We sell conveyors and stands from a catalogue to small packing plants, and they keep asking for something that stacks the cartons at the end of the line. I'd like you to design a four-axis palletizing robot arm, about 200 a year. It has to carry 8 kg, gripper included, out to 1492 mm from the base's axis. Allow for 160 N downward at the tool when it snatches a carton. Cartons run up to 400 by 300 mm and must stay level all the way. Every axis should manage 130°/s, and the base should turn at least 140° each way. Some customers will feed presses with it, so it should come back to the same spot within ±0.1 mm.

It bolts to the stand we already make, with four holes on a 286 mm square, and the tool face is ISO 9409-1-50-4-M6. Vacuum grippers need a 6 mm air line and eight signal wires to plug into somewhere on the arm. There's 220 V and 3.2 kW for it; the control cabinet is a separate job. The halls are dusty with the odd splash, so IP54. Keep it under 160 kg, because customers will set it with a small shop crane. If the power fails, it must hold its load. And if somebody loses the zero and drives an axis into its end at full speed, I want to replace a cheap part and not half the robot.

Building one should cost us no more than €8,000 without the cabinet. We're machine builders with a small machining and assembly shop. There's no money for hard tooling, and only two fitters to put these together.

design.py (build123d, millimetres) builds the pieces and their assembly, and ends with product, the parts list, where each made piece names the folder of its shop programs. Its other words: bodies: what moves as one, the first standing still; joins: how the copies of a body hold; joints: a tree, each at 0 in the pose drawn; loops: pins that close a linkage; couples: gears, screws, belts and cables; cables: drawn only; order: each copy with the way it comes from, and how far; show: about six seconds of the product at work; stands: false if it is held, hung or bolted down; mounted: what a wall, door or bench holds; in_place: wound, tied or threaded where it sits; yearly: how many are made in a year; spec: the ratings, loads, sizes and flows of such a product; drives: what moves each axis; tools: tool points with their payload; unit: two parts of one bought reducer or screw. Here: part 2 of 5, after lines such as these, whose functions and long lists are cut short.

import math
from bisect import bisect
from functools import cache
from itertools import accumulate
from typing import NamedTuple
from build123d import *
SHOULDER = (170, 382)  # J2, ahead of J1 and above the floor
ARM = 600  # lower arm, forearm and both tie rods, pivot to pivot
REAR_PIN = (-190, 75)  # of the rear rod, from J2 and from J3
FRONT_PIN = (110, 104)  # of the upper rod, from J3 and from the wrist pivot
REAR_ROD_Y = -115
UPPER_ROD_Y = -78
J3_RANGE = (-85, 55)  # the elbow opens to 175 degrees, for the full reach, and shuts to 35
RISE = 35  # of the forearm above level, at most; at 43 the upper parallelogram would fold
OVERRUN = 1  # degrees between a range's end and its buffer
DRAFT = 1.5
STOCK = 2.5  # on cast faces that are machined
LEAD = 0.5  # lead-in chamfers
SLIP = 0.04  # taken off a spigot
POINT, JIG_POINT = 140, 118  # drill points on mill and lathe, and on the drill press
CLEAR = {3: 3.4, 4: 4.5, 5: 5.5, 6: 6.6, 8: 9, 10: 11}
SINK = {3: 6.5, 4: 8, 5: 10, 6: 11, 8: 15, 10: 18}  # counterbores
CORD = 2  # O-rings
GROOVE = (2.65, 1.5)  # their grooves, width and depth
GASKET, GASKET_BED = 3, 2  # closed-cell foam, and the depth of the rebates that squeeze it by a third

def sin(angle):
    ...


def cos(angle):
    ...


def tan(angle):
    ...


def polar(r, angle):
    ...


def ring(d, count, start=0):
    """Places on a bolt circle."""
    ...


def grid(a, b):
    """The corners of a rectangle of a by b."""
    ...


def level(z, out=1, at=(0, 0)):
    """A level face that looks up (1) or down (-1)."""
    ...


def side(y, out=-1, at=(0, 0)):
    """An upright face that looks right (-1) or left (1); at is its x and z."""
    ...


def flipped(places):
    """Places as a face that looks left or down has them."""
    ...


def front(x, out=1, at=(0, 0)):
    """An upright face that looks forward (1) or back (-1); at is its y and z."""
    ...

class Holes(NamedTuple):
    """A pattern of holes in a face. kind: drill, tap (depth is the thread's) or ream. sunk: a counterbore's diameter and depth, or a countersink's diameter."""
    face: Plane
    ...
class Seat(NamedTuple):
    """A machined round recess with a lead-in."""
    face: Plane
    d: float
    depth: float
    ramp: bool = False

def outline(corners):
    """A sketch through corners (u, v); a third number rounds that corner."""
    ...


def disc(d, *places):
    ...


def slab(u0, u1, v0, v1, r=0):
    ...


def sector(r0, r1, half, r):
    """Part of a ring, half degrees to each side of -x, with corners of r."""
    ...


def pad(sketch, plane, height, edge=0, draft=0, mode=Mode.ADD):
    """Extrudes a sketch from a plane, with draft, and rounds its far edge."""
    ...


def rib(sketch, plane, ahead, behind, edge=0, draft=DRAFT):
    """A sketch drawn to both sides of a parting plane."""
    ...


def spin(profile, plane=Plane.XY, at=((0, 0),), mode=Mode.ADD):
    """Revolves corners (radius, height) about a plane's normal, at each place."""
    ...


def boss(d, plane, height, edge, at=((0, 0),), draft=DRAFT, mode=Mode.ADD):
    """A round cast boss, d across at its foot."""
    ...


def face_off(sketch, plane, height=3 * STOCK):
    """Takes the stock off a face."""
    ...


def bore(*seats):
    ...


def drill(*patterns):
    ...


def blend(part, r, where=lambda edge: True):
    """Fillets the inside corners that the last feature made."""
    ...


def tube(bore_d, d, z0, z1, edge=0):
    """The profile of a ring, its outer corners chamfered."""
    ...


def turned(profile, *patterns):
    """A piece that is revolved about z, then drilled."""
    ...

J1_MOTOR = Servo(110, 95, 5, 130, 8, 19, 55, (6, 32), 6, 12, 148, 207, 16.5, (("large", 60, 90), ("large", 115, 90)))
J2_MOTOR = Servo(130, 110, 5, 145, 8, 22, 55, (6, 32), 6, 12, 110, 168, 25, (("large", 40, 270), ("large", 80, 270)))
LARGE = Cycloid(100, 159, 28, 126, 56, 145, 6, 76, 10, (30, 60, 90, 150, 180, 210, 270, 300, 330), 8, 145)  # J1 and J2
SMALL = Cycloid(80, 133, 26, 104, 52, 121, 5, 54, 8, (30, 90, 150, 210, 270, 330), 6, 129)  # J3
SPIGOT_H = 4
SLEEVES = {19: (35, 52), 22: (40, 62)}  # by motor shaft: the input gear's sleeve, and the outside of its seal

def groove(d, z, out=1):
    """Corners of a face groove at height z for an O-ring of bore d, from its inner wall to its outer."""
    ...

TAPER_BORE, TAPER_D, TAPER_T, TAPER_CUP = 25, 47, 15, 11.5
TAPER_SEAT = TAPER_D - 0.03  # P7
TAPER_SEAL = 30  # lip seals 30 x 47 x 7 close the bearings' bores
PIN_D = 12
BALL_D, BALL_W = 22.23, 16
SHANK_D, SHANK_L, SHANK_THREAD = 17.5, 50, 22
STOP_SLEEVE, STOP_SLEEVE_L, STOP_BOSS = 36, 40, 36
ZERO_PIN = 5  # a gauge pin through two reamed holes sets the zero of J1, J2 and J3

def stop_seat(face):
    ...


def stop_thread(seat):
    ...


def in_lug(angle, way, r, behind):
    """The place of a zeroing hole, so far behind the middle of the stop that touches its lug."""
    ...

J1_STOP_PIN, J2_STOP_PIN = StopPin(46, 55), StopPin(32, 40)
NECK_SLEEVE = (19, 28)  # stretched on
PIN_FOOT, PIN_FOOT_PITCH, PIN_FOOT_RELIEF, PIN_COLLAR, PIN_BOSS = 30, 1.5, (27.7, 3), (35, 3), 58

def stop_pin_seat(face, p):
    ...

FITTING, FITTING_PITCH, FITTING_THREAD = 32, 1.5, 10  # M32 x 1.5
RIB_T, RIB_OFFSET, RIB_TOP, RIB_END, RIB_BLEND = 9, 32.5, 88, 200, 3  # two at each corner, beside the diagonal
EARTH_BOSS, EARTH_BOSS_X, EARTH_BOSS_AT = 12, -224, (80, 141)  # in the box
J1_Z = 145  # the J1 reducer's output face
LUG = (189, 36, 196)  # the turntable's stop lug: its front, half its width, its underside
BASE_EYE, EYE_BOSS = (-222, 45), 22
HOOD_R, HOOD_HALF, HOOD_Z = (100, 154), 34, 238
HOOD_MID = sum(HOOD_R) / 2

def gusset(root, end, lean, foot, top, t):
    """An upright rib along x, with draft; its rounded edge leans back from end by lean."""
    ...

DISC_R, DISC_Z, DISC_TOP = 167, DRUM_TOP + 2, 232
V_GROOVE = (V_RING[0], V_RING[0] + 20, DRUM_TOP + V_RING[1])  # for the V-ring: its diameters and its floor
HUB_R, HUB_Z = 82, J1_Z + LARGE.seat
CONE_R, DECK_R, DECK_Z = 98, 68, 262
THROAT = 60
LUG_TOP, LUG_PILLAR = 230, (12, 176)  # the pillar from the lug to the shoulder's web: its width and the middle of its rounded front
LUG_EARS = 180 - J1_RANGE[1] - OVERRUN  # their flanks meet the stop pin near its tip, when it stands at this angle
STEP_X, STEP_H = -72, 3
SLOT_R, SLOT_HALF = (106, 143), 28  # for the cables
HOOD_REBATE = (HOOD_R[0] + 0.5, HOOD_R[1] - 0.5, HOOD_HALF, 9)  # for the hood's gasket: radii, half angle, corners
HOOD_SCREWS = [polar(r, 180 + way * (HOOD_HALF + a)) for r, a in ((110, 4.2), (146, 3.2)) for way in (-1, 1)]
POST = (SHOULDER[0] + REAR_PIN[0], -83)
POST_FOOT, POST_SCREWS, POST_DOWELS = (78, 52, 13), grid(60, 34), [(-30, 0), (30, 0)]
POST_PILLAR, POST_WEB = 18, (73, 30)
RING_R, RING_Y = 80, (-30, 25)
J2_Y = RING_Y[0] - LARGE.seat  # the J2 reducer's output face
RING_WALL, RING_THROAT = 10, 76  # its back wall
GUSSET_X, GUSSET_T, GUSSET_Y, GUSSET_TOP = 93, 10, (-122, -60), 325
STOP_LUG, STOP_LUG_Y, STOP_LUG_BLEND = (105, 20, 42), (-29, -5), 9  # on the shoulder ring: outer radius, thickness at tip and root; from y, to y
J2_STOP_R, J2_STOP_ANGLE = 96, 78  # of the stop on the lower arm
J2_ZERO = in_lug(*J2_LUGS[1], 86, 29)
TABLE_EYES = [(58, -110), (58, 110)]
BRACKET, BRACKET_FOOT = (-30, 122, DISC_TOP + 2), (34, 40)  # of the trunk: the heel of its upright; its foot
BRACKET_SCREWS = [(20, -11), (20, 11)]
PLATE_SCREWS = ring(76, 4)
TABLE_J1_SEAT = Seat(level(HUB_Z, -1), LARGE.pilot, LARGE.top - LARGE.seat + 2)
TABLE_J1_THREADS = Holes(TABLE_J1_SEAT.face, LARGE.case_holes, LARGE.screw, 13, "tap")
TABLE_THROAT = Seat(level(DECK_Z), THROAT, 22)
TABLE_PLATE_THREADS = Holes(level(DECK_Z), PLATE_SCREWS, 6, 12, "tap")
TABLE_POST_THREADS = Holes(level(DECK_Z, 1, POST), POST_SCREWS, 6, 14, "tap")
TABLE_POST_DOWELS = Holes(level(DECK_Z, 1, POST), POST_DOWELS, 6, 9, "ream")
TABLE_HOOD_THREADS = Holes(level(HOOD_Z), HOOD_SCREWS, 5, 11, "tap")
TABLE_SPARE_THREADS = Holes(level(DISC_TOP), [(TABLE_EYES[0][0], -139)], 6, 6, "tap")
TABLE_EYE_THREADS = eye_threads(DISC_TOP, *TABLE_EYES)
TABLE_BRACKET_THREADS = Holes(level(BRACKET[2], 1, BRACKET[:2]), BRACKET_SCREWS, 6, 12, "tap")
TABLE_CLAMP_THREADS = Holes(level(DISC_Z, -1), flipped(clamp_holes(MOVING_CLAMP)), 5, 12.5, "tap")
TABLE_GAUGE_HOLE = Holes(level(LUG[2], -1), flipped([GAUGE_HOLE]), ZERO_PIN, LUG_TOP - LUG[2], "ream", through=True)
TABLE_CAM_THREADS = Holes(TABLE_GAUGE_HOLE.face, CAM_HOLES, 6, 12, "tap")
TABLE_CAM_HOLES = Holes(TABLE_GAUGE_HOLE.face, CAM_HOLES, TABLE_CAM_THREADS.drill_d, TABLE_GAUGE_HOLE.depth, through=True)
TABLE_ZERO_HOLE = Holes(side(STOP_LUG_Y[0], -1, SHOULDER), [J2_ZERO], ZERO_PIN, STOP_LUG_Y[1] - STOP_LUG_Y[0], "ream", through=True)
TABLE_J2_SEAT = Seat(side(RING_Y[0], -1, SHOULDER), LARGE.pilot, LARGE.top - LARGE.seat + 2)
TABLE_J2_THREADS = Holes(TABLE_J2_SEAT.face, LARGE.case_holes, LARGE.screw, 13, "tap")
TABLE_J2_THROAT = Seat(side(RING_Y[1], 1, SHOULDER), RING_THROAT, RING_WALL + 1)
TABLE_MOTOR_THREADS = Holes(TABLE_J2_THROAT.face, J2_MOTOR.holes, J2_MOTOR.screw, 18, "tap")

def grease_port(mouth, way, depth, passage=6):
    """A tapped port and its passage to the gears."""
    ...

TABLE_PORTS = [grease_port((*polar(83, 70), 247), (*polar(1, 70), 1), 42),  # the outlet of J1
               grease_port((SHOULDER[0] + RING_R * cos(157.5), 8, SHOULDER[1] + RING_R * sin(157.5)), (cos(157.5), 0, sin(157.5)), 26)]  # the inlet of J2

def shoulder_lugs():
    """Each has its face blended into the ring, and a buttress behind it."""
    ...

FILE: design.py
@cache
def turntable_skin():
    x, z = SHOULDER
    y0, y1 = RING_Y[0] - STOCK, RING_Y[1] + STOCK
    with BuildPart() as table:
        spin([(0, HUB_Z - STOCK), (HUB_R - 1, HUB_Z - STOCK), (HUB_R, DISC_Z, 5), (DISC_R, DISC_Z), (DISC_R - 0.5, DISC_TOP, 4), (CONE_R, DISC_TOP, 6), (DECK_R - STOCK, DECK_Z + STOCK), (0, DECK_Z + STOCK)])
        with BuildSketch(mode=Mode.PRIVATE) as step:
            Circle(DISC_R - 5)
            split(bisect_by=Plane.YZ.offset(STEP_X), keep=Keep.BOTTOM)
        pad(step.sketch, level(DISC_TOP - 0.5), STEP_H + 0.5, draft=40)
        pad(sector(HOOD_R[0] - 3, HOOD_R[1] + 4, HOOD_HALF + 9, 6), level(DISC_TOP), HOOD_Z + STOCK - DISC_TOP, draft=5)
        with BuildSketch(mode=Mode.PRIVATE) as stool:  # four pillars and a web carry the anchor post
            add([disc(POST_PILLAR, *POST_SCREWS), slab(-POST_WEB[0] / 2, POST_WEB[0] / 2, -POST_WEB[1] / 2, POST_WEB[1] / 2)])
            fillet(stool.vertices().filter_by(lambda v: abs(abs(v.X) - POST_WEB[0] / 2) < 0.01 or abs(abs(v.Y) - POST_WEB[1] / 2) < 0.01), 5)
        pad(stool.sketch, level(DISC_TOP - 1, 1, POST), DECK_Z + STOCK - DISC_TOP + 1, draft=DRAFT)
        blend(table, 3, lambda edge: edge.center().Z < DECK_Z - 12)
        with BuildSketch(mode=Mode.PRIVATE) as lug:
            add(slab(DISC_R - 30, LUG[0], -LUG[1], LUG[1], 5))
            Circle(DISC_R + 3, mode=Mode.SUBTRACT)
        pad(lug.sketch, level(DISC_Z, -1), DISC_Z - LUG[2], draft=DRAFT)
        root, tip = [(u, u * tan(LUG_EARS) - NECK_SLEEVE[1] / 2 / cos(LUG_EARS)) for u in (DISC_R - 20, LUG[0])]
        pad(outline([(root[0], -root[1]), (tip[0], -tip[1], 3), (*tip, 3), root]), level(DISC_Z), LUG_TOP - DISC_Z, 2, 1)
        spin([(0, 0), (RING_R, 0), (RING_R, y1 - y0), (0, y1 - y0)], side(y1, -1, SHOULDER))
        foot, chin = DISC_TOP - 4, (x + (RING_R - 2) * cos(-38), z + (RING_R - 2) * sin(-38))
        pad(outline([(GUSSET_X - 1, foot), (DISC_R - 5, foot), chin, (GUSSET_X - 1, z)]), side(RING_Y[1] - 2), RING_Y[1] - RING_Y[0] - 4, 0)
        for way, y in ((-1, RING_Y[0] + 20), (1, RING_Y[1] - 20)):  # pockets that leave a web under the ring
            pocket = outline([(GUSSET_X + 11, way * -(DISC_TOP + 8), 6), (DISC_R - 14, way * -(DISC_TOP + 8), 6), (x + 16, way * -(z - RING_R - 4), 4), (GUSSET_X + 11, way * -(z - RING_R + 18), 6)])
            pad(pocket, side(y, way), 24, mode=Mode.SUBTRACT)
        pad(slab(DISC_R - 20, LUG_PILLAR[1] + LUG_PILLAR[0] / 2, -LUG_PILLAR[0] / 2, LUG_PILLAR[0] / 2, 5.5), level(LUG_TOP - 2), 36)
        with BuildPart(mode=Mode.PRIVATE) as wing:
            pad(slab(-12, 8 - GUSSET_Y[0], -GUSSET_T - 1, GUSSET_T + 1, 8), level(DISC_TOP, -1), 6)
            add(gusset(0, -GUSSET_Y[0], GUSSET_Y[0] - GUSSET_Y[1], DISC_TOP, GUSSET_TOP, GUSSET_T))
            blend(wing, RIB_BLEND, lambda edge: edge.center().X > 1)
        add([wing.part.moved(Pos(GUSSET_X, 0) * Rot(0, 0, 90 * way)) for way in (-1, 1)])
        for lug in shoulder_lugs():
            pad(lug, side(STOP_LUG_Y[1], -1, SHOULDER), STOP_LUG_Y[1] - STOP_LUG_Y[0])
        boss(EYE_BOSS, level(DISC_Z + 1, -1), 6, 2, flipped(TABLE_EYES), 10)
        pad(slab(-6, BRACKET_FOOT[0] + 2, -BRACKET_FOOT[1] / 2 - 1, BRACKET_FOOT[1] / 2 + 1, 4), level(DISC_TOP - 1, 1, BRACKET[:2]), BRACKET[2] + STOCK - DISC_TOP + 1, draft=5)
    return table.part


@cache
def turntable_rooms():
    """The gear chambers of J1 and J2, and the cable slot."""
    r, wall = LARGE.pilot / 2 - STOCK, RING_Y[1] - RING_Y[0] - RING_WALL
    with BuildPart() as j1:
        spin([(0, HUB_Z - STOCK), (r, HUB_Z - STOCK), (r, DISC_Z + 8, 8), (THROAT / 2 - STOCK, DECK_Z - 18), (THROAT / 2 - STOCK, DECK_Z + STOCK), (0, DECK_Z + STOCK)])
    with BuildPart() as j2:
        spin([(0, -STOCK), (r, -STOCK), (r, wall, 4), (RING_THROAT / 2 - STOCK, wall), (RING_THROAT / 2 - STOCK, wall + RING_WALL + STOCK), (0, wall + RING_WALL + STOCK)], side(RING_Y[0], 1, SHOULDER))
    with BuildPart() as slot:
        pad(sector(*SLOT_R, SLOT_HALF, 10), level(DISC_Z), HOOD_Z + STOCK - DISC_Z, draft=-DRAFT)
    return j1.part, j2.part, slot.part


def make_turntable():
    with BuildPart() as table:
        add(turntable_skin())
        add(turntable_rooms(), mode=Mode.SUBTRACT)
        face_off(disc(2 * HUB_R + 4), TABLE_J1_SEAT.face)
        face_off(slab(-80, 80, -115, 80), level(DECK_Z))
        face_off(sector(HOOD_R[0] - 4, DISC_R, HOOD_HALF + 10, 1), level(HOOD_Z))
        face_off(sector(*HOOD_REBATE), level(HOOD_Z - GASKET_BED))
        face_off(slab(-8, BRACKET_FOOT[0] + 4, -BRACKET_FOOT[1] / 2 - 2, BRACKET_FOOT[1] / 2 + 2), TABLE_BRACKET_THREADS.face)
        face_off(disc(2 * RING_R + 4), TABLE_J2_SEAT.face, 12)
        face_off(disc(2 * RING_R + 4), TABLE_J2_THROAT.face)
        spin(tube(*V_GROOVE[:2], DISC_Z - 1, V_GROOVE[2]), mode=Mode.SUBTRACT)
        bore(TABLE_J1_SEAT, TABLE_THROAT, TABLE_J2_SEAT, TABLE_J2_THROAT)
        drill(TABLE_J1_THREADS, TABLE_PLATE_THREADS, TABLE_POST_THREADS, TABLE_POST_DOWELS, TABLE_HOOD_THREADS, TABLE_SPARE_THREADS, TABLE_EYE_THREADS, TABLE_BRACKET_THREADS, TABLE_CLAMP_THREADS,
              TABLE_GAUGE_HOLE, TABLE_CAM_HOLES, TABLE_CAM_THREADS, TABLE_ZERO_HOLE, TABLE_J2_THREADS, TABLE_MOTOR_THREADS, *[h for port in TABLE_PORTS for h in port])
    return table.part


# ---------------------------------------------------------------- Cable hood: its foot is z = 0, on the J1 axis
HOOD_H, HOOD_WALL, HOOD_EAR = 57, 4, 6
HOOD_PORT_ANGLE, PORT_D = 163, 40
HOOD_PORT = Plane((*polar(HOOD_MID, HOOD_PORT_ANGLE), HOOD_H), (*polar(1, HOOD_PORT_ANGLE), 0), (0, 0, 1))
HOOD_HOLES = Holes(level(HOOD_EAR), HOOD_SCREWS, CLEAR[5], HOOD_EAR, through=True)
HOOD_PORT_HOLE = Holes(HOOD_PORT, [(0, 0)], PORT_D, HOOD_WALL, through=True)


@cache
def hood_casting():
    with BuildPart() as hood:
        pad(sector(*HOOD_R, HOOD_HALF, 5), level(-STOCK), HOOD_H + STOCK, 3, 1)
        pad(sector(HOOD_R[0] + 2, HOOD_R[1] - 1, HOOD_HALF + 7.5, 6), level(-STOCK), HOOD_EAR + STOCK, 1, 3)
    with BuildPart() as room:
        pad(sector(HOOD_R[0] + HOOD_WALL, HOOD_R[1] - HOOD_WALL, HOOD_HALF - 2, 5), level(-STOCK), HOOD_H + STOCK - HOOD_WALL, 3, 1)
    return hood.part, room.part


def make_cable_hood():
    with BuildPart() as hood:
        add(hood_casting()[0])
        add(hood_casting()[1], mode=Mode.SUBTRACT)
        face_off(disc(2 * DISC_R), level(0, -1))
        drill(HOOD_HOLES, HOOD_PORT_HOLE)
    return hood.part


def hood_gasket_blank():
    with BuildSketch(mode=Mode.PRIVATE) as blank:
        add(sector(*HOOD_REBATE))
        add(sector(SLOT_R[0] - 1, SLOT_R[1] + 2, SLOT_HALF + 1, 8), mode=Mode.SUBTRACT)
    return blank.sketch


def make_hood_gasket():
    with BuildPart() as gasket:
        extrude(hood_gasket_blank(), amount=GASKET, dir=(0, 0, 1))
    return gasket.part


# ---------------------------------------------------------------- Trunk bracket, which holds the fixed end of the conduit over J2: the heel of its upright is the origin
BRACKET_T, BRACKET_R, BRACKET_H = 3, 3, 146  # its sheet, the inside of its bends, the top of its shelf
BRACKET_PORT, BRACKET_EYE = -40, 54  # where the conduit stands on the shelf, and the shelf's width there
BRACKET_EARTH = Holes(front(0, 1, (0, 100)), [(0, 0)], 4, BRACKET_T, "tap", through=True)


def bracket_shelf(root):
    """The shelf's outline, from x = root outward."""
    with BuildSketch(mode=Mode.PRIVATE) as shelf:
        with Locations(((BRACKET_PORT + root) / 2, 0)):
            Rectangle(root - BRACKET_PORT, BRACKET_FOOT[1])
        with Locations((BRACKET_PORT, 0)):
            Circle(BRACKET_EYE / 2)
            Circle((FITTING + 0.3) / 2, mode=Mode.SUBTRACT)
    return shelf.sketch


def make_trunk_bracket():
    t, r, h, (foot, width) = BRACKET_T, BRACKET_R, BRACKET_H, BRACKET_FOOT
    root = -t - r - 1
    with BuildPart() as bracket:
        pad(outline([(foot, 0), (foot, t), (0, t, r), (0, h, r + t), (root, h), (root, h - t), (-t, h - t, r), (-t, 0, r + t)]), side(width / 2), width)
        pad(bracket_shelf(root), level(h - t), t)
        pad(disc(CLEAR[6], *BRACKET_SCREWS), Plane.XY, t, mode=Mode.SUBTRACT)
        drill(BRACKET_EARTH)
    return bracket.part


# ---------------------------------------------------------------- J1 motor plate: its underside is z = 0
MOTOR_PLATE_H = J1_Z + LARGE.motor_z - DECK_Z
MOTOR_PLATE_NECK, MOTOR_PLATE_T, MOTOR_PLATE_CORNER = 100, 13, 11
MOTOR_PLATE_SEAL_Z = 8
ADAPTER_SPIGOT = 5
MOTOR_PLATE_HOLES = Holes(level(MOTOR_PLATE_H - J1_MOTOR.pilot_h - 1), PLATE_SCREWS, CLEAR[6], MOTOR_PLATE_H - J1_MOTOR.pilot_h - 1, through=True, sunk=(SINK[6], 7))
MOTOR_PLATE_THREADS = Holes(level(MOTOR_PLATE_H), J1_MOTOR.holes, J1_MOTOR.screw, MOTOR_PLATE_T, "tap", through=True)
MOTOR_PLATE_SEATS = [Seat(level(MOTOR_PLATE_H), J1_MOTOR.pilot, J1_MOTOR.pilot_h + 1), Seat(MOTOR_PLATE_HOLES.face, SLEEVES[19][1], MOTOR_PLATE_HOLES.depth - MOTOR_PLATE_SEAL_Z)]
MOTOR_PLATE_BORE = SLEEVES[19][0] + 7
MOTOR_PLATE_O_RING = THROAT + 2


def make_j1_motor_plate():
    a, r = J1_MOTOR.frame / 2, (THROAT - SLIP) / 2
    with BuildPart() as plate:
        spin([(0, -ADAPTER_SPIGOT), (r - LEAD, -ADAPTER_SPIGOT), (r, LEAD - ADAPTER_SPIGOT), (r, 0), (MOTOR_PLATE_NECK / 2, 0), (MOTOR_PLATE_NECK / 2, MOTOR_PLATE_H), (0, MOTOR_PLATE_H)])
        pad(slab(-a, a, -a, a, MOTOR_PLATE_CORNER), level(MOTOR_PLATE_H - MOTOR_PLATE_T), MOTOR_PLATE_T)
        bore(*MOTOR_PLATE_SEATS)
        spin(groove(MOTOR_PLATE_O_RING, 0, -1), mode=Mode.SUBTRACT)
        pad(disc(MOTOR_PLATE_BORE), level(-ADAPTER_SPIGOT), MOTOR_PLATE_H, mode=Mode.SUBTRACT)
        drill(MOTOR_PLATE_HOLES, MOTOR_PLATE_THREADS)
    return plate.part


# ---------------------------------------------------------------- J2 motor adapter: its face on the shoulder ring is z = 0
J2_ADAPTER_H = J2_Y + LARGE.motor_z - RING_Y[1]
J2_ADAPTER_D, J2_ADAPTER_T, J2_ADAPTER_CORNER, J2_ADAPTER_RIB = 128, 12, 12, 17
J2_ADAPTER_FLOOR, J2_ADAPTER_SEAL_Z = 22, 14
J2_ADAPTER_ROOM = 102
J2_ADAPTER_O_RING = RING_THROAT + 6
J2_ADAPTER_HOLES = Holes(level(J2_ADAPTER_H), J2_MOTOR.holes, CLEAR[8], J2_ADAPTER_H, through=True)
J2_ADAPTER_SEATS = [Seat(level(J2_ADAPTER_H), J2_MOTOR.pilot, J2_MOTOR.pilot_h + 1), Seat(level(J2_ADAPTER_FLOOR), SLEEVES[22][1], J2_ADAPTER_FLOOR - J2_ADAPTER_SEAL_Z)]
J2_ADAPTER_BORE = SLEEVES[22][0] + 8


@cache
def j2_adapter_casting():
    a, b, top = J2_MOTOR.frame / 2, J2_MOTOR.frame / 2 - J2_ADAPTER_CORNER, J2_ADAPTER_H + STOCK
    square = outline([(u, v, 4) for u, v in ((a, -b), (a, b), (b, a), (-b, a), (-a, b), (-a, -b), (-b, -a), (b, -a))])
    with BuildSketch() as neck:
        Circle(J2_ADAPTER_D / 2)
        with PolarLocations(J2_MOTOR.pcd / 2 - 10, 4, 45):
            SlotCenterToCenter(20, J2_ADAPTER_RIB + 1)
        fillet(neck.vertices().filter_by(lambda v: abs(math.hypot(v.X, v.Y) - J2_ADAPTER_D / 2) < 0.01 and min(abs(v.X), abs(v.Y)) > 1), 4)
    with BuildPart() as adapter:
        pad(square, level(top, -1), J2_ADAPTER_T + STOCK, 2, 1)
        pad(neck.sketch, level(J2_ADAPTER_H - J2_ADAPTER_T + 3, -1), J2_ADAPTER_H - J2_ADAPTER_T + 3 + STOCK, draft=1)
        boss(RING_THROAT + 2 * STOCK + 1, level(0, -1), ADAPTER_SPIGOT + STOCK, 0)
    with BuildPart() as room:
        spin([(0, top), (J2_ADAPTER_ROOM / 2 + 1.5, top), (J2_ADAPTER_ROOM / 2, J2_ADAPTER_FLOOR + STOCK, 6), (J2_ADAPTER_BORE / 2 - STOCK, J2_ADAPTER_FLOOR + STOCK), (J2_ADAPTER_BORE / 2 - STOCK - 1, -ADAPTER_SPIGOT - STOCK), (0, -ADAPTER_SPIGOT - STOCK)])
    return adapter.part, room.part


def make_j2_motor_adapter():
    r = (RING_THROAT - SLIP) / 2
    with BuildPart() as adapter:
        add(j2_adapter_casting()[0])
        add(j2_adapter_casting()[1], mode=Mode.SUBTRACT)
        face_off(disc(2 * J2_MOTOR.frame), level(J2_ADAPTER_H))
        face_off(disc(SLEEVES[22][1] + 14), level(J2_ADAPTER_FLOOR))
        spin([(0, -ADAPTER_SPIGOT), (r - LEAD, -ADAPTER_SPIGOT), (r, LEAD - ADAPTER_SPIGOT), (r, 0), *groove(J2_ADAPTER_O_RING, 0, -1), (J2_MOTOR.frame, 0), (J2_MOTOR.frame, -20), (0, -20)], mode=Mode.SUBTRACT)
        bore(*J2_ADAPTER_SEATS)
        pad(disc(J2_ADAPTER_BORE), level(-ADAPTER_SPIGOT), J2_ADAPTER_FLOOR, mode=Mode.SUBTRACT)
        drill(J2_ADAPTER_HOLES)
    return adapter.part


# ---------------------------------------------------------------- Anchor post: the middle of its foot's underside is the origin
POST_H = SHOULDER[1] + REAR_PIN[1] - DECK_Z
POST_WIDTH, POST_T = (42, 24), 26  # at the foot and under the boss; across
POST_BOSS, POST_CORNER = 28, 7
SPACER = (18, 4)  # between each rod end's ball and its boss: diameter and length
POST_NEAR = REAR_ROD_Y + BALL_W / 2 + SPACER[1] - POST[1]
POST_HOLES = Holes(level(POST_FOOT[2]), POST_SCREWS, CLEAR[6], POST_FOOT[2], through=True, sunk=(13.5,))
POST_DOWEL_HOLES = Holes(level(0, -1), POST_DOWELS, 6, 8, "ream")
PIN_THREAD = 10  # of the link pins
POST_SEAT = Seat(side(POST_NEAR, -1, (0, POST_H)), PIN_D, 16)
POST_THREAD = Holes(POST_SEAT.face, [(0, 0)], PIN_THREAD, -2 * POST_NEAR, "tap", through=True)


@cache
def post_casting():
    a, b, (w, d, t) = POST_WIDTH[0] / 2, POST_WIDTH[1] / 2, POST_FOOT
    with BuildPart() as post:
        rib(outline([(-w / 2, -STOCK - 1, 1), (w / 2, -STOCK - 1, 1), (w / 2, t + 0.4, 3), (-w / 2, t + 0.4, 3)]), side(0), d / 2, d / 2, draft=1)
        pad(outline([(w / 2, 0), (w / 2 - 0.5, d / 2, POST_CORNER), (0.5 - w / 2, d / 2, POST_CORNER), (-w / 2, 0), (0.5 - w / 2, -d / 2, POST_CORNER), (w / 2 - 0.5, -d / 2, POST_CORNER)]), level(-2 * STOCK), t + 3 * STOCK, mode=Mode.INTERSECT)
        rib(outline([(-a, t - 4), (a, t - 4), (b, POST_H), (-b, POST_H)]), side(0), POST_T / 2, POST_T / 2, 4)
        pad(slab(-a - 3, a + 3, -POST_T / 2 - 4, POST_T / 2 + 4, 8), level(t - 1), 6, draft=40)
        rib(disc(POST_BOSS, (0, POST_H)), side(0), STOCK - POST_NEAR, STOCK - POST_NEAR)
    return post.part


def make_anchor_post():
    with BuildPart() as post:
        add(post_casting())
        face_off(disc(2 * POST_FOOT[0]), level(0, -1))
        for way in (-1, 1):
            face_off(disc(POST_BOSS + 4), side(-way * POST_NEAR, way, (0, POST_H)))
        bore(POST_SEAT)
        drill(POST_HOLES, POST_DOWEL_HOLES, POST_THREAD)
    return post.part


# ---------------------------------------------------------------- Lower arm: J2 is the y axis, the arm stands along z
ARM_HUB_R, ARM_HEAD_R = 82, 62
ARM_PARTING, ARM_BACK, ARM_WALL = -80, -56, 6  # y of its widest line and of its left face
ARM_ROWS = [(0, 82, -126), (40, 80, -126), (90, 74, -126), (150, 63, -126), (210, 55, -125), (280, 50, -124), (340, 49, -124), (420, 50, -124), (500, 55, -124), (560, 60, -124), (600, 62, -124)]  # height, half width, y of the crown
ARM_FULL = (2.5, 3.9)  # how full the section is, right and left of its widest line
HUB_FACE, HEAD_FACE, HEAD_LEDGE = -100, -88, -107
HEAD_RIM, HEAD_RECESS = -93, 96  # the head's rim, and the round recess in which the stub axle lies
HUB_SLOPE, HEAD_SLOPE = (16, 118), (482, 555, 598)  # heights between which the crown is cut back to the hub's face, to the ledge under the head and on to its rim

HUB_POCKET = [(-72, 0), (72, 0), (36, 108, 6), (-36, 108, 6)]
HEAD_POCKET = (36, 505, -97)  # width, lower end, floor
HUB_BROW = ([(-32, 102), (32, 102), (29, 140, 18), (-29, 140, 18)], -129)  # over that pocket: outline, y
ARM_PADS = [(58, 24, 472, -129), (20, 20, 218, -127), (20, 20, 370, -127)]  # clamp seats: length, width, height, y
ARM_WEB, CAP_BORE = 20, 100
ARM_PORTS, ARM_PORT_Y = [(-23, 230), (-21, 400)], ARM_BACK + 3  # for the conduits' elbows, in the left face
ARM_PORT_PAD, ARM_PORT_CORED = 46, 27
J3_Y = -49  # the J3 reducer's output face
J3_STOP_R, J3_STOP_ANGLE = 95, 250  # the forearm's lug meets it when the elbow is open, its chin when it is shut
J3_OPEN, J3_SHUT = J3_STOP_ANGLE + J3_RANGE[0] - OVERRUN, J3_STOP_ANGLE + J3_RANGE[1] + OVERRUN  # where the forearm then has the stop
J3_ZERO_AT = (84, 25)  # with the elbow fully open, the lug has its zeroing hole over one in the arm
J3_ZERO = in_lug(J3_OPEN - J3_RANGE[0], -1, *J3_ZERO_AT)
J2_STOP_Y, J3_STOP_Y = ARM_BACK + 1, -39  # the faces in which the stops stand
ZERO_BOSS, ZERO_Y = 14, ARM_BACK + 2
STUB_SPIGOT = (30, 6)
J2_STOP = polar(J2_STOP_R, J2_STOP_ANGLE)
J3_STOP = (J3_STOP_R * cos(J3_STOP_ANGLE), ARM + J3_STOP_R * sin(J3_STOP_ANGLE))


ARM_J2_SEAT = Seat(side(J2_Y + SPIGOT_H, 1), LARGE.spigot, SPIGOT_H)
ARM_J2_HOLES = Holes(side(J2_Y - ARM_WEB), LARGE.out_holes, CLEAR[10], ARM_WEB, through=True)
ARM_J2_DOWEL = Holes(side(J2_Y, 1), LARGE.dowel_hole, LARGE.dowel, 11, "ream")
ARM_CAP_SEAT = Seat(side(HUB_FACE), CAP_BORE, J2_Y - ARM_WEB - HUB_FACE, ramp=True)
ARM_J3_SEAT = Seat(side(J3_Y + SPIGOT_H, 1, (0, ARM)), SMALL.spigot, SPIGOT_H)
ARM_J3_HOLES = Holes(side(HEAD_FACE, -1, (0, ARM)), SMALL.out_holes, CLEAR[8], J3_Y - HEAD_FACE, through=True)
ARM_J3_DOWEL = Holes(side(J3_Y, 1, (0, ARM)), SMALL.dowel_hole, SMALL.dowel, 9, "ream")
ARM_STUB_SEAT = Seat(ARM_J3_HOLES.face, STUB_SPIGOT[0], STUB_SPIGOT[1] + 1)
ARM_J2_STOP = stop_pin_seat(side(J2_STOP_Y, 1, J2_STOP), J2_STOP_PIN)
ARM_J3_STOP = stop_seat(side(J3_STOP_Y, 1, J3_STOP))
ARM_PORT_THREADS = Holes(side(ARM_PORT_Y, 1), flipped(ARM_PORTS), FITTING, 15, "tap", through=True, pitch=FITTING_PITCH)
ARM_ZERO_HOLES = Holes(side(ZERO_Y, 1), flipped([J2_ZERO, (J3_ZERO[0], ARM + J3_ZERO[1])]), ZERO_PIN, 8, "ream")
ARM_EARTH_THREAD = Holes(side(ARM_BACK + 6, 1, (-14, 295)), [(0, 0)], 4, 7, "tap")
ARM_JACKS = Holes(ARM_J2_HOLES.face, ring(44, 4, 45), 8, ARM_WEB, "tap", through=True)  # to push the arm off the J2 carrier
HEAD_PASSAGE = Holes(ARM_STUB_SEAT.face.offset(-ARM_STUB_SEAT.depth), [(0, 0)], 8, ARM_J3_HOLES.depth - ARM_STUB_SEAT.depth, through=True)  # from the J3 carrier's middle
ARM_MOUTHS = [Holes(face, hole.at, 15, 4.5, point=JIG_POINT) for hole, far in ((ARM_JACKS, ARM_J2_DOWEL), (HEAD_PASSAGE, ARM_J3_DOWEL)) for face in (hole.face, far.face)]  # the fixture's screw heads lie in them
ARM_OUTLETS = [grease_port(ARM_J2_HOLES.face.origin, (0, -1, 0), ARM_WEB),  # for the grease of J2, under the cap
               grease_port((-ARM_HEAD_R, J3_Y - 9, ARM), (-1, 0, 0), ARM_HEAD_R - 1, 6.5)]  # of J3, at the back of the head
HEAD_PLUG = grease_port(HEAD_PASSAGE.face.offset(-ARM_MOUTHS[2].depth).origin, (0, -1, 0), 0)[0]  # shuts the passage under the stub axle
STUB_FLANGE = (72, 12)


def section(z, half, crown, back):
    """The arm's outline at height z: two superellipses that lean in from the parting by twice the draft."""
    edges = []
    for high, power in zip((crown - ARM_PARTING, back - ARM_PARTING), ARM_FULL):
        lean = min(tan(2 * DRAFT) * abs(high), 0.6 * half)
        turns = [k * math.pi / 400 for k in range(401)]
        rise = [abs(math.sin(t)) ** (2 / power) if 0 < k < 400 else 0 for k, t in enumerate(turns)]
        fine = [Vector((half - lean * r) * math.copysign(abs(math.cos(t)) ** (2 / power), math.cos(t)), ARM_PARTING + high * r, z) for t, r in zip(turns, rise)]
        run = [0, *accumulate((b - a).length for a, b in zip(fine, fine[1:]))]
        spots = [(bisect(run, s := run[-1] * k / 12) - 1, s) for k in range(1, 12)]
        points = [fine[0], *(fine[i] + (fine[i + 1] - fine[i]) * ((s - run[i]) / (run[i + 1] - run[i])) for i, s in spots), fine[-1]]
        ways = [Vector(-lean, way * high, 0).normalized() * (run[-1] / 12) for way in (1, -1)]
        edges.append(Edge.make_spline(points, ways, parameters=list(range(13)), scale=False))
    return Wire(edges)


def evenly(rows, count):
    """Rows at even steps, on curves that pass through the given ones and never overshoot them."""
    steps = [math.dist(a, b) for a, b in zip(rows, rows[1:])]
    rates = [[(v - u) / h for u, v in zip(a, b)] for a, b, h in zip(rows, rows[1:], steps)]
    slopes = [rates[0], *([2 * p * q / (p + q) if p * q > 0 else 0 for p, q in zip(a, b)] for a, b in zip(rates, rates[1:])), rates[-1]]
    out = []
    for i in range(count):
        s, k = i * sum(steps) / (count - 1), 0
        while k < len(steps) - 1 and s > steps[k]:
            s, k = s - steps[k], k + 1
        t, h = s / steps[k], steps[k]
        out.append([(1 + 2 * t) * (1 - t) ** 2 * a + t * (1 - t) ** 2 * h * p + t * t * (3 - 2 * t) * b + t * t * (t - 1) * h * q for a, b, p, q in zip(rows[k], rows[k + 1], slopes[k], slopes[k + 1])])
    return out


def arm_body(wall):
    """The arm's lofted body, or the room inside it; it ends within hub and head."""
    rows = [(z, half - wall - 1.5 * (z in (0, ARM)), crown + wall) for z, half, crown in ARM_ROWS]
    return Solid.make_loft([section(*row, ARM_BACK - wall) for row in evenly(rows, 21)])


def arm_side(wall):
    """What the cut-back faces leave, as seen from the front."""
    crown = min(row[2] for row in ARM_ROWS) - 2
    corners = [(0, -100), (HUB_FACE, -100), (HUB_FACE, HUB_SLOPE[0]), (crown, HUB_SLOPE[1]), (crown - 20, HUB_SLOPE[1] + 20), (crown - 20, HEAD_SLOPE[0] - 60), (crown, HEAD_SLOPE[0]), (HEAD_LEDGE, HEAD_SLOPE[1]), (HEAD_RIM, HEAD_SLOPE[2]), (HEAD_RIM, ARM + 100), (0, ARM + 100)]
    return outline([(y + wall, z) for y, z in corners])


@cache
def lower_arm_skin():
    with BuildPart() as arm:
        add(arm_body(0))
        pad(arm_side(0), front(-100), 200, mode=Mode.INTERSECT)
        for r, z, right, left in ((ARM_HUB_R, 0, HUB_FACE, J2_Y + SPIGOT_H), (ARM_HEAD_R, ARM, HEAD_RIM, J3_Y + SPIGOT_H)):
            a, b = ARM_PARTING - right + 0.3, ARM_PARTING - left - STOCK
            spin([(0, b), (r + b * tan(DRAFT), b, 3), (r, 0), (r - a * tan(DRAFT), a, 3), (0, a)], side(ARM_PARTING, -1, (0, z)))
        pad(outline(HUB_BROW[0]), side(HUB_BROW[1] + 18), 18, 2.5, 3)
        pad(outline(HUB_POCKET), side(HUB_FACE - 0.3), 40, draft=-3, mode=Mode.SUBTRACT)
        pad(slab(-HEAD_POCKET[0] / 2, HEAD_POCKET[0] / 2, HEAD_POCKET[1], ARM - 30, 4), side(HEAD_POCKET[2]), 40, draft=-3, mode=Mode.SUBTRACT)
        boss(HEAD_RECESS, side(HEAD_FACE - 0.3, -1, (0, ARM)), 40, 0, draft=-3, mode=Mode.SUBTRACT)
        boss(CAP_BORE + 21, side(HUB_FACE + 1), STOCK + 1, 0, draft=5)
        boss(STUB_FLANGE[0] + 2, side(HEAD_FACE + 1, -1, (0, ARM)), STOCK + 1, 0, draft=5)
        for length, width, z, y in ARM_PADS:
            pad(slab(-length / 2, length / 2, -width / 2, width / 2, width / 2 - 0.5), side(y + 18, -1, (0, z)), 18, 2.5, 3)
        boss(PIN_BOSS, side(ARM_PARTING + 2, 1, J2_STOP), J2_STOP_Y - ARM_PARTING - 2, 1)
        boss(STOP_BOSS, side(ARM_PARTING + 2, 1, J3_STOP), J3_STOP_Y + STOCK - ARM_PARTING - 2, 0)
        boss(ZERO_BOSS, side(ARM_PARTING + 2, 1, J2_ZERO), ZERO_Y - ARM_PARTING - 2, 1)
        with BuildSketch(mode=Mode.PRIVATE) as spur:  # from the J3 stop's boss to the zeroing hole
            SlotCenterPoint(((J3_STOP[0] + J3_ZERO[0]) / 2, (J3_STOP[1] + ARM + J3_ZERO[1]) / 2), (J3_ZERO[0], ARM + J3_ZERO[1]), ZERO_BOSS)
        rib(spur.sketch, side(ARM_PARTING), 4, ZERO_Y - ARM_PARTING, 1)
        boss(EARTH_BOSS + 2, ARM_EARTH_THREAD.face.offset(-9), 9 + STOCK, 0, draft=5)
        boss(ARM_PORT_PAD, ARM_PORT_THREADS.face.offset(-14), 14 + STOCK, 0, ARM_PORT_THREADS.at)
    return arm.part


@cache
def lower_arm_rooms():
    """The hollow of the arm with its two cable ports, and the recess under the cap."""
    with BuildPart() as hollow:
        add(arm_body(ARM_WALL))
        pad(arm_side(ARM_WALL + 1), front(-100), 200, mode=Mode.INTERSECT)
        pad(outline([(-100, HUB_POCKET[2][1] + ARM_WALL + 1), (100, HUB_POCKET[2][1] + ARM_WALL + 1), (100, HEAD_POCKET[1] - 2 * ARM_WALL), (-100, HEAD_POCKET[1] - 2 * ARM_WALL)]), side(0), 200, mode=Mode.INTERSECT)
        pad(disc(PIN_BOSS, J2_STOP), side(0), 200, mode=Mode.SUBTRACT)
        pad(disc(ARM_PORT_CORED, *ARM_PORTS), side(ARM_PORT_Y + 8), 28)
    with BuildPart() as recess:
        boss(CAP_BORE - 2 * STOCK + 1, side(HUB_FACE - STOCK, 1), ARM_CAP_SEAT.depth, 4, draft=3)
    return hollow.part, recess.part


def make_lower_arm():
    with BuildPart() as arm:
        add(lower_arm_skin())
        add(lower_arm_rooms(), mode=Mode.SUBTRACT)
        face_off(disc(2 * ARM_HUB_R - 1), ARM_J2_SEAT.face)
        face_off(disc(STOP_BOSS), ARM_J3_STOP.face)
        face_off(disc(ARM_PORT_PAD, *ARM_PORT_THREADS.at), ARM_PORT_THREADS.face)
        face_off(disc(EARTH_BOSS + 2), ARM_EARTH_THREAD.face)
        face_off(disc(2 * ARM_HEAD_R + 6), ARM_J3_SEAT.face)
        face_off(disc(CAP_BORE + 22), ARM_CAP_SEAT.face)
        face_off(disc(STUB_FLANGE[0] + 3), ARM_STUB_SEAT.face)
        bore(ARM_J2_SEAT, ARM_J3_SEAT, ARM_CAP_SEAT, ARM_STUB_SEAT, ARM_J3_STOP)
        drill(ARM_J2_HOLES, ARM_J2_DOWEL, ARM_J3_HOLES, ARM_J3_DOWEL, ARM_J2_STOP, stop_thread(ARM_J3_STOP), ARM_PORT_THREADS, ARM_ZERO_HOLES, ARM_EARTH_THREAD, ARM_JACKS, HEAD_PASSAGE, *ARM_MOUTHS, HEAD_PLUG, *[h for port in ARM_OUTLETS for h in port])
    return arm.part


# ---------------------------------------------------------------- Caps: the face that seats is z = 0, the spigot points to -z
SHOULDER_CAP = (120, 6, CAP_BORE)  # diameter, thickness, bore that it is pushed into
CRANK_CAP = (61, 4, TAPER_D)
WRIST_CAP = (46, 4, 40)
CAP_SKIN, CAP_RIM, CAP_SPIGOT, CAP_PLAY = 2.5, 4, 5.5, 0.2
CAP_RING_Z, CAP_SQUEEZE = -3, 0.25  # a greased O-ring on the spigot holds and seals the cap
CAP_PRY = 1  # a chamfer under the rim takes a screwdriver


def cap_ring(bore_d):
    """The bore of a cap's O-ring, and the floor of its groove."""
    return bore_d - 2 * (CORD - CAP_SQUEEZE)


def cap_profile(d, t, bore_d):
    r, hollow, floor = (bore_d - CAP_PLAY) / 2, bore_d / 2 - CAP_RIM, cap_ring(bore_d) / 2
    low, high = CAP_RING_Z - GROOVE[0] / 2, CAP_RING_Z + GROOVE[0] / 2
    return [(0, t - CAP_SKIN), (hollow, t - CAP_SKIN), (hollow, -CAP_SPIGOT), (r - LEAD, -CAP_SPIGOT), (r, LEAD - CAP_SPIGOT), (r, low), (floor, low), (floor, high), (r, high), (r, 0),
            (d / 2 - CAP_PRY, 0), (d / 2, CAP_PRY), (d / 2, t, t / 2), (0, t)]


def make_shoulder_cap():
    return turned(cap_profile(*SHOULDER_CAP))


def make_crank_cap():
    return turned(cap_profile(*CRANK_CAP))


@cache
def make_wrist_cap():
    return turned(cap_profile(*WRIST_CAP))


# ---------------------------------------------------------------- Bell crank: J3 is the y axis
CRANK_Y = -136  # its middle plane
CRANK_HUB, CRANK_HUB_Y, CRANK_NECK = 62, (-154, -118), (55, -105)
CRANK_REAR, CRANK_FRONT = (32, -148), (34, -142)  # the pins' bosses: diameter and outer face
CRANK_BAR, CRANK_WEB, CRANK_WINDOW = (14, 22), 8, 16  # the rim's section, the web's thickness, the window from the rims' middles
CRANK_FILLED = 98  # the web reaches so far from the rear pin
CRANK_CORNERS = [(0, 0), (FRONT_PIN[0] - 2, FRONT_PIN[1] + 5), (REAR_PIN[0], REAR_PIN[1] + 2)]  # where the rims' middles meet
CRANK_BEARINGS = (-127.5, -133.5)  # the outer rings' backs: each cage has 3 behind it, and 3.5 before the cap
WEDGE = (112, 22, -50, 96)  # the block on the forearm's right side: where it ends, half its height, y of its face, where its slope begins
ANVIL, ANVIL_Z = (86, 100), WEDGE[1] + 1  # a milled pad on that block: from x, to x, and its height
HORN, HORN_ROOT, HORN_R, HORN_END = 30, 44, 100, -34  # it grows out of both rims behind the front boss; its buffer meets the pad before the upper parallelogram can fold
SPOKE = (28, -107)  # ties the horn to the hub, behind the front rim: its width, and y of its back
HORN_BUFFER, HORN_SPIGOT = (21, 28, 18), 22  # its bore, diameter and length; the spigot, which stretches it by 5%
HORN_ANGLE = RISE + OVERRUN / 2 + math.degrees(math.asin((ANVIL_Z + HORN_BUFFER[1] / 2) / HORN_R))  # spigot and pad are machined, so half the overrun does
HORN_AT = polar(HORN_R, HORN_ANGLE)
HORN_SHOULDER = side(HORN_END - HORN_BUFFER[2], 1, HORN_AT)
CRANK_INNER = [y - BALL_W / 2 - SPACER[1] for y in (REAR_ROD_Y, UPPER_ROD_Y)]
CRANK_SEATS = [Seat(side(CRANK_NECK[1], 1), TAPER_SEAT, CRANK_NECK[1] - CRANK_BEARINGS[0]), Seat(side(CRANK_HUB_Y[0]), TAPER_SEAT, CRANK_BEARINGS[1] - CRANK_HUB_Y[0], ramp=True)]
TAPER_SHOULDER = 42  # bore between two outer rings
CRANK_BOSSES = list(zip((REAR_PIN, FRONT_PIN), (CRANK_REAR, CRANK_FRONT), CRANK_INNER))
CRANK_BORES = [Holes(side(inner, 1, at), [(0, 0)], PIN_D, inner - outer, "ream", through=True) for at, (_, outer), inner in CRANK_BOSSES]


@cache
def bell_crank_casting():
    triangle = CRANK_CORNERS
    with BuildSketch() as web:
        add(outline(triangle))
    with BuildSketch() as window:
        add(offset(web.sketch, -CRANK_WINDOW, kind=Kind.INTERSECTION, mode=Mode.PRIVATE))
        Circle(CRANK_HUB / 2 + 5, mode=Mode.SUBTRACT)
        add([disc(2 * CRANK_FILLED, REAR_PIN), disc(HORN_ROOT + 4, HORN_AT), slab(0, HORN_R, -SPOKE[0], SPOKE[0] / 2 + 2).rotate(Axis.Z, HORN_ANGLE)], mode=Mode.SUBTRACT)
        fillet(window.vertices(), 4)
    w, t = CRANK_BAR[0] / 2, CRANK_BAR[1] / 2
    bar = outline([(0, -w), (t, 0.6 - w, 4.5), (t, w - 0.6, 4.5), (0, w), (-t, w - 0.6, 4.5), (-t, 0.6 - w, 4.5)])
    with BuildPart() as crank:
        rib(web.sketch, side(CRANK_Y), CRANK_WEB / 2, CRANK_WEB / 2)
        for way, sketch in ((-1, window.sketch), (1, window.sketch.mirror(Plane.XZ))):
            pad(sketch, side(CRANK_Y, way), CRANK_WEB, draft=-3, mode=Mode.SUBTRACT)
        for a, b in zip(triangle, triangle[1:] + triangle[:1]):
            pad(bar, Plane((a[0], CRANK_Y, a[1]), (0, 1, 0), (b[0] - a[0], 0, b[1] - a[1])), math.dist(a, b))
        rib(disc(CRANK_HUB + 1), side(CRANK_Y), CRANK_Y - CRANK_HUB_Y[0] + STOCK, CRANK_HUB_Y[1] - CRANK_Y)
        boss(CRANK_NECK[0] + 1, side(CRANK_HUB_Y[1], 1), CRANK_NECK[1] - CRANK_HUB_Y[1] + STOCK, 0)
        for at, (d, outer), inner in CRANK_BOSSES:
            rib(disc(d + 1, at), side(CRANK_Y), CRANK_Y - outer + STOCK, inner - CRANK_Y + STOCK, draft=1)
        pad(slab(0, HORN_R, -SPOKE[0] / 2, SPOKE[0] / 2).rotate(Axis.Z, -HORN_ANGLE), side(CRANK_Y, 1), SPOKE[1] - CRANK_Y, 5, DRAFT)
        spin([(0, 0), (HORN_ROOT / 2, 0), (HORN / 2, HORN_END + STOCK - CRANK_Y), (0, HORN_END + STOCK - CRANK_Y)], side(CRANK_Y, 1, HORN_AT))
        for way in (-1, 1):
            boss(TAPER_SHOULDER - 2 * STOCK, side(CRANK_Y, way), 40, 0, draft=-2, mode=Mode.SUBTRACT)
    return crank.part


def make_bell_crank():
    with BuildPart() as crank:
        add(bell_crank_casting())
        for seat in CRANK_SEATS:
            face_off(disc(CRANK_HUB + 2), seat.face)
        for at, (d, outer), inner in CRANK_BOSSES:
            face_off(disc(d + 3), side(outer, -1, at))
            face_off(disc(d + 3), side(inner, 1, at))
        r, long = HORN_SPIGOT / 2, HORN_BUFFER[2]
        spin([(r, 0), (HORN, 0), (HORN, long + 2 * STOCK), (0, long + 2 * STOCK), (0, long), (r - LEAD, long), (r, long - LEAD)], HORN_SHOULDER, mode=Mode.SUBTRACT)
        bore(*CRANK_SEATS)
        pad(disc(TAPER_SHOULDER), side(CRANK_NECK[1]), 50, mode=Mode.SUBTRACT)
        drill(*CRANK_BORES)
    return crank.part


# ---------------------------------------------------------------- Stub axle of the crank: its face on the arm's head is z = 0
JOURNAL = TAPER_BORE + 0.018  # m6, ground
STUB_SHOULDER = HEAD_FACE - CRANK_BEARINGS[0] - TAPER_T
SHIM = (15, 21, 0.5)  # DIN 988, under the end plate: its thickness is picked to set the bearings' preload
STUB_END = HEAD_FACE - CRANK_BEARINGS[1] + TAPER_T - SHIM[2]
STUB_PROFILE = [(0, -STUB_SPIGOT[1]), ((STUB_SPIGOT[0] - SLIP) / 2 - LEAD, -STUB_SPIGOT[1]), ((STUB_SPIGOT[0] - SLIP) / 2, LEAD - STUB_SPIGOT[1]), ((STUB_SPIGOT[0] - SLIP) / 2, 0), (STUB_FLANGE[0] / 2, 0),
                (STUB_FLANGE[0] / 2, STUB_FLANGE[1] - 1.5), (STUB_FLANGE[0] / 2 - 1.5, STUB_FLANGE[1]), (TAPER_SEAL / 2, STUB_FLANGE[1], 2), (TAPER_SEAL / 2, STUB_SHOULDER - 1.5), (TAPER_SEAL / 2 - 0.5, STUB_SHOULDER),
                (JOURNAL / 2, STUB_SHOULDER), (JOURNAL / 2, STUB_END - LEAD), (JOURNAL / 2 - LEAD, STUB_END), (0, STUB_END)]
STUB_HOLES = Holes(level(STUB_FLANGE[1]), SMALL.out_holes, CLEAR[8], STUB_FLANGE[1], through=True, sunk=(14, 8))
STUB_THREAD = Holes(level(STUB_END), [(0, 0)], 6, 18, "tap")
END_PLATE = (31, 4)
END_PLATE_HOLE = Holes(level(END_PLATE[1]), [(0, 0)], CLEAR[6], END_PLATE[1], through=True, sunk=(13.5,))


def make_stub_axle():
    return turned(STUB_PROFILE, STUB_HOLES, STUB_THREAD)


def make_end_plate():
    return turned(tube(0, END_PLATE[0], 0, END_PLATE[1], LEAD), END_PLATE_HOLE)


# ---------------------------------------------------------------- Link pins: the head's underside is z = 0, the shank points to -z
class Pin(NamedTuple):
    head: float
    head_h: float
    across: float  # of its flats
    flats: int
    turn: float  # of the first flat
    shank: float
    thread: float  # length of its M10


PIN_RELIEF = (7.7, 3)
PIN_SHANK = PIN_D - 0.02
WRIST_LUG, WRIST_LUG_Y = 38, (UPPER_ROD_Y + BALL_W / 2 + SPACER[1], -32)
ROUND_NUT = (28, 6, 24)  # locks the pin that is screwed into the post: diameter, thickness, flats
POST_PIN = Pin(22, 9, 19, 6, 0, BALL_W + SPACER[1] + POST_SEAT.depth - 2, POST_THREAD.depth - POST_SEAT.depth + 2 + ROUND_NUT[1])
WRIST_PIN = Pin(22, 9, 19, 6, 0, BALL_W + SPACER[1] + 8, 19)
REAR_CRANK_PIN = Pin(34, 5, 27, 2, 70, REAR_ROD_Y + BALL_W / 2 - CRANK_REAR[1] - 2, 17)
FRONT_CRANK_PIN = Pin(34, 5, 27, 2, 43, UPPER_ROD_Y + BALL_W / 2 - CRANK_FRONT[1] - 2, 17)


def pin_profile(p):
    r, m, end = PIN_SHANK / 2, PIN_THREAD / 2, -p.shank - p.thread
    return [(0, end), (m - 1, end), (m, end + 1), (m, -p.shank - PIN_RELIEF[1]), (PIN_RELIEF[0] / 2, -p.shank - PIN_RELIEF[1]), (PIN_RELIEF[0] / 2, -p.shank), (r - LEAD, -p.shank), (r, LEAD - p.shank), (r, 0),
            (p.head / 2, 0), (p.head / 2, p.head_h - 1), (p.head / 2 - 1, p.head_h), (0, p.head_h)]


def cut_flats(across, count, z0, z1):
    for k in range(count):
        pad(slab(across / 2, across, -across, across).rotate(Axis.Z, 360 * k / count), level(z0), z1 - z0, mode=Mode.SUBTRACT)


def link_pin(p):
    with BuildPart() as pin:
        spin(pin_profile(p))
        cut_flats(p.across, p.flats, 0, p.head_h)
    return pin.part


def make_post_pin():
    return link_pin(POST_PIN)


def make_wrist_pin():
    return link_pin(WRIST_PIN)


def make_rear_crank_pin():
    return link_pin(REAR_CRANK_PIN)


def make_front_crank_pin():
    return link_pin(FRONT_CRANK_PIN)


PIN_SPACER_PROFILE = tube(PIN_D + 0.1, SPACER[0], 0, SPACER[1], 0.3)
ROUND_NUT_PROFILE = tube(0, ROUND_NUT[0], 0, ROUND_NUT[1], 1)
ROUND_NUT_THREAD = Holes(level(ROUND_NUT[1]), [(0, 0)], PIN_THREAD, ROUND_NUT[1], "tap", through=True)


@cache
def make_pin_spacer():
    return turned(PIN_SPACER_PROFILE)


def make_round_nut():
    with BuildPart() as nut:
        spin(ROUND_NUT_PROFILE)
        drill(ROUND_NUT_THREAD)
        cut_flats(ROUND_NUT[2], 2, 0, ROUND_NUT[1])
    return nut.part


# ---------------------------------------------------------------- Tie rods: a tube with a stud welded into each end
ROD_D, ROD_WALL = 18, 2
STUD_COLLAR, STUD_FLATS, STUD_PLUG, STUD_THREAD, STUD_RELIEF = 12, (14, 8), 15, 32, (9.3, 4)
STUD_AT = SHANK_L + 14  # its collar, from the rod end's ball
ROD_TUBE = ARM - 2 * (STUD_AT + STUD_COLLAR)
JAM_NUT = (18, 6)
STUD_PROFILE = [(0, -STUD_COLLAR - STUD_PLUG), (ROD_D / 2 - ROD_WALL - 1.1, -STUD_COLLAR - STUD_PLUG), (ROD_D / 2 - ROD_WALL - 0.1, 1 - STUD_COLLAR - STUD_PLUG), (ROD_D / 2 - ROD_WALL - 0.1, -STUD_COLLAR), (ROD_D / 2, -STUD_COLLAR),
                (ROD_D / 2, -1), (ROD_D / 2 - 1, 0), (STUD_RELIEF[0] / 2, 0), (STUD_RELIEF[0] / 2, STUD_RELIEF[1]), (PIN_D / 2, STUD_RELIEF[1]), (PIN_D / 2, STUD_THREAD - 1.2), (PIN_D / 2 - 1.2, STUD_THREAD), (0, STUD_THREAD)]


@cache
def make_rod_stud():  # M12, with a right or a left hand
    with BuildPart() as stud:
        spin(STUD_PROFILE)
        cut_flats(STUD_FLATS[0], 2, -STUD_FLATS[1], 0)
    return stud.part


@cache
def make_rod_tube():
    return turned(tube(ROD_D - 2 * ROD_WALL, ROD_D, 0, ROD_TUBE))


# ---------------------------------------------------------------- Forearm: J3 is the y axis, the wrist pivot lies on +x
ROOT_R, ROOT_Y = 74, (-42, 35)
TIP_R, TIP_Y = 30, 33
BEAM_Y, PANEL_Y, BEAM_WALL = 20, 32, 6  # half widths of the beam and over its raised side panels
BEAM_ROWS = [(50, 48, 39), (ARM, 28.5, 17.5)]  # x, half depth of the beam, half depth of the panels
FLARE = (104, 58)  # where the beam begins to flare, and the height at which it meets the root
CLAMP_SEATS = [120 + 147 * k for k in range(4)]  # tapped, for the clips that lead the tool's hose and cable on from the elbow box
BOX_PAD, BOX_PAD_Z = (96, 46), 76
BOX_SCREWS = grid(68, 20)
ROOT_PAD = (30, 56)  # under the root, round the grease drain, short enough for the stop to pass; the vise grips it and the box pad
BEAM_PORTS, BEAM_PORT_D = (130, 310, 490), 26  # in the left panel; the middle one only carries the core
TIP_BEARINGS = 9  # the outer rings' backs, to each side
ROOT_LUG, ROOT_LUG_W = (10, 99, 18, 40), 31  # met by the stop at the open elbow: its blend, outer radius, thickness at tip and root; its width, to the right
CHIN_W, CHIN_LEAN = 37, 25  # under the root, met at the shut elbow: its width, to the right, and its face's angle from the radius
ROOT_THROAT, ROOT_WALL = 96, 11  # the bored seat of the motor's adapter

ROOT_RECESS = Seat(side(ROOT_Y[0]), SMALL.d + 2, J3_Y + SMALL.seat - ROOT_Y[0])
ROOT_SEAT = Seat(side(J3_Y + SMALL.seat), SMALL.pilot, ROOT_Y[1] - ROOT_WALL - J3_Y - SMALL.seat)
ROOT_ADAPTER_SEAT = Seat(side(ROOT_Y[1], 1), ROOT_THROAT, ROOT_WALL + 1)
ROOT_ZERO_HOLE = Holes(side(-ROOT_LUG_W), [in_lug(J3_OPEN, -1, *J3_ZERO_AT)], ZERO_PIN, ROOT_LUG_W, "ream", through=True)
ROOT_THREADS = Holes(ROOT_SEAT.face, SMALL.case_holes, SMALL.screw, 13, "tap")
ROOT_ADAPTER_THREADS = Holes(side(ROOT_Y[1], 1), ring(SMALL.pcd, 8, 22.5), 5, 13, "tap")
ROOT_BOX_THREADS = Holes(level(BOX_PAD_Z), BOX_SCREWS, 5, 10, "tap")
TIP_SEATS = [Seat(side(way * TIP_Y, way, (ARM, 0)), TAPER_SEAT, TIP_Y - TIP_BEARINGS) for way in (-1, 1)]
ROOT_PAD_FACE = level(-ROOT_R - 0.5, -1)
ROOT_PORTS = [grease_port((r * cos(a), 10, r * sin(a)), (cos(a), 0, sin(a)), 26) for r, a in ((ROOT_R, 185), (-ROOT_PAD_FACE.origin.Z, 270))]  # the inlet of J3, and a drain


def beam_depth(x):
    (x0, h0, _), (x1, h1, _) = BEAM_ROWS
    return h0 + (h1 - h0) * (x - x0) / (x1 - x0)


CLAMP_SEAT_THREADS = [Holes(level(beam_depth(x) + 1.8), [(x, 0)], 5, 8, "tap") for x in CLAMP_SEATS]


def beam(wall, x0, x1):
    """The cross-shaped beam between x0 and x1, or the room inside it."""
    sections = []
    for x in (x0, x1):
        f = (x - BEAM_ROWS[0][0]) / (BEAM_ROWS[1][0] - BEAM_ROWS[0][0])
        h, p, a, b = beam_depth(x) - wall, BEAM_ROWS[0][2] + f * (BEAM_ROWS[1][2] - BEAM_ROWS[0][2]) - wall, BEAM_Y - wall, PANEL_Y - wall
        quarter = [(b, p - 0.6, 5 - wall / 3), (a, p, 3), (a, h - 0.6, 4.5)]
        half = [(u, -v, r) for u, v, r in quarter[::-1]] + quarter + [(0, h)]
        sections.append(outline(half + [(-c[0], -c[1], *c[2:]) for c in half]).face().moved(front(x).location).outer_wire())
    return Solid.make_loft(sections, True)
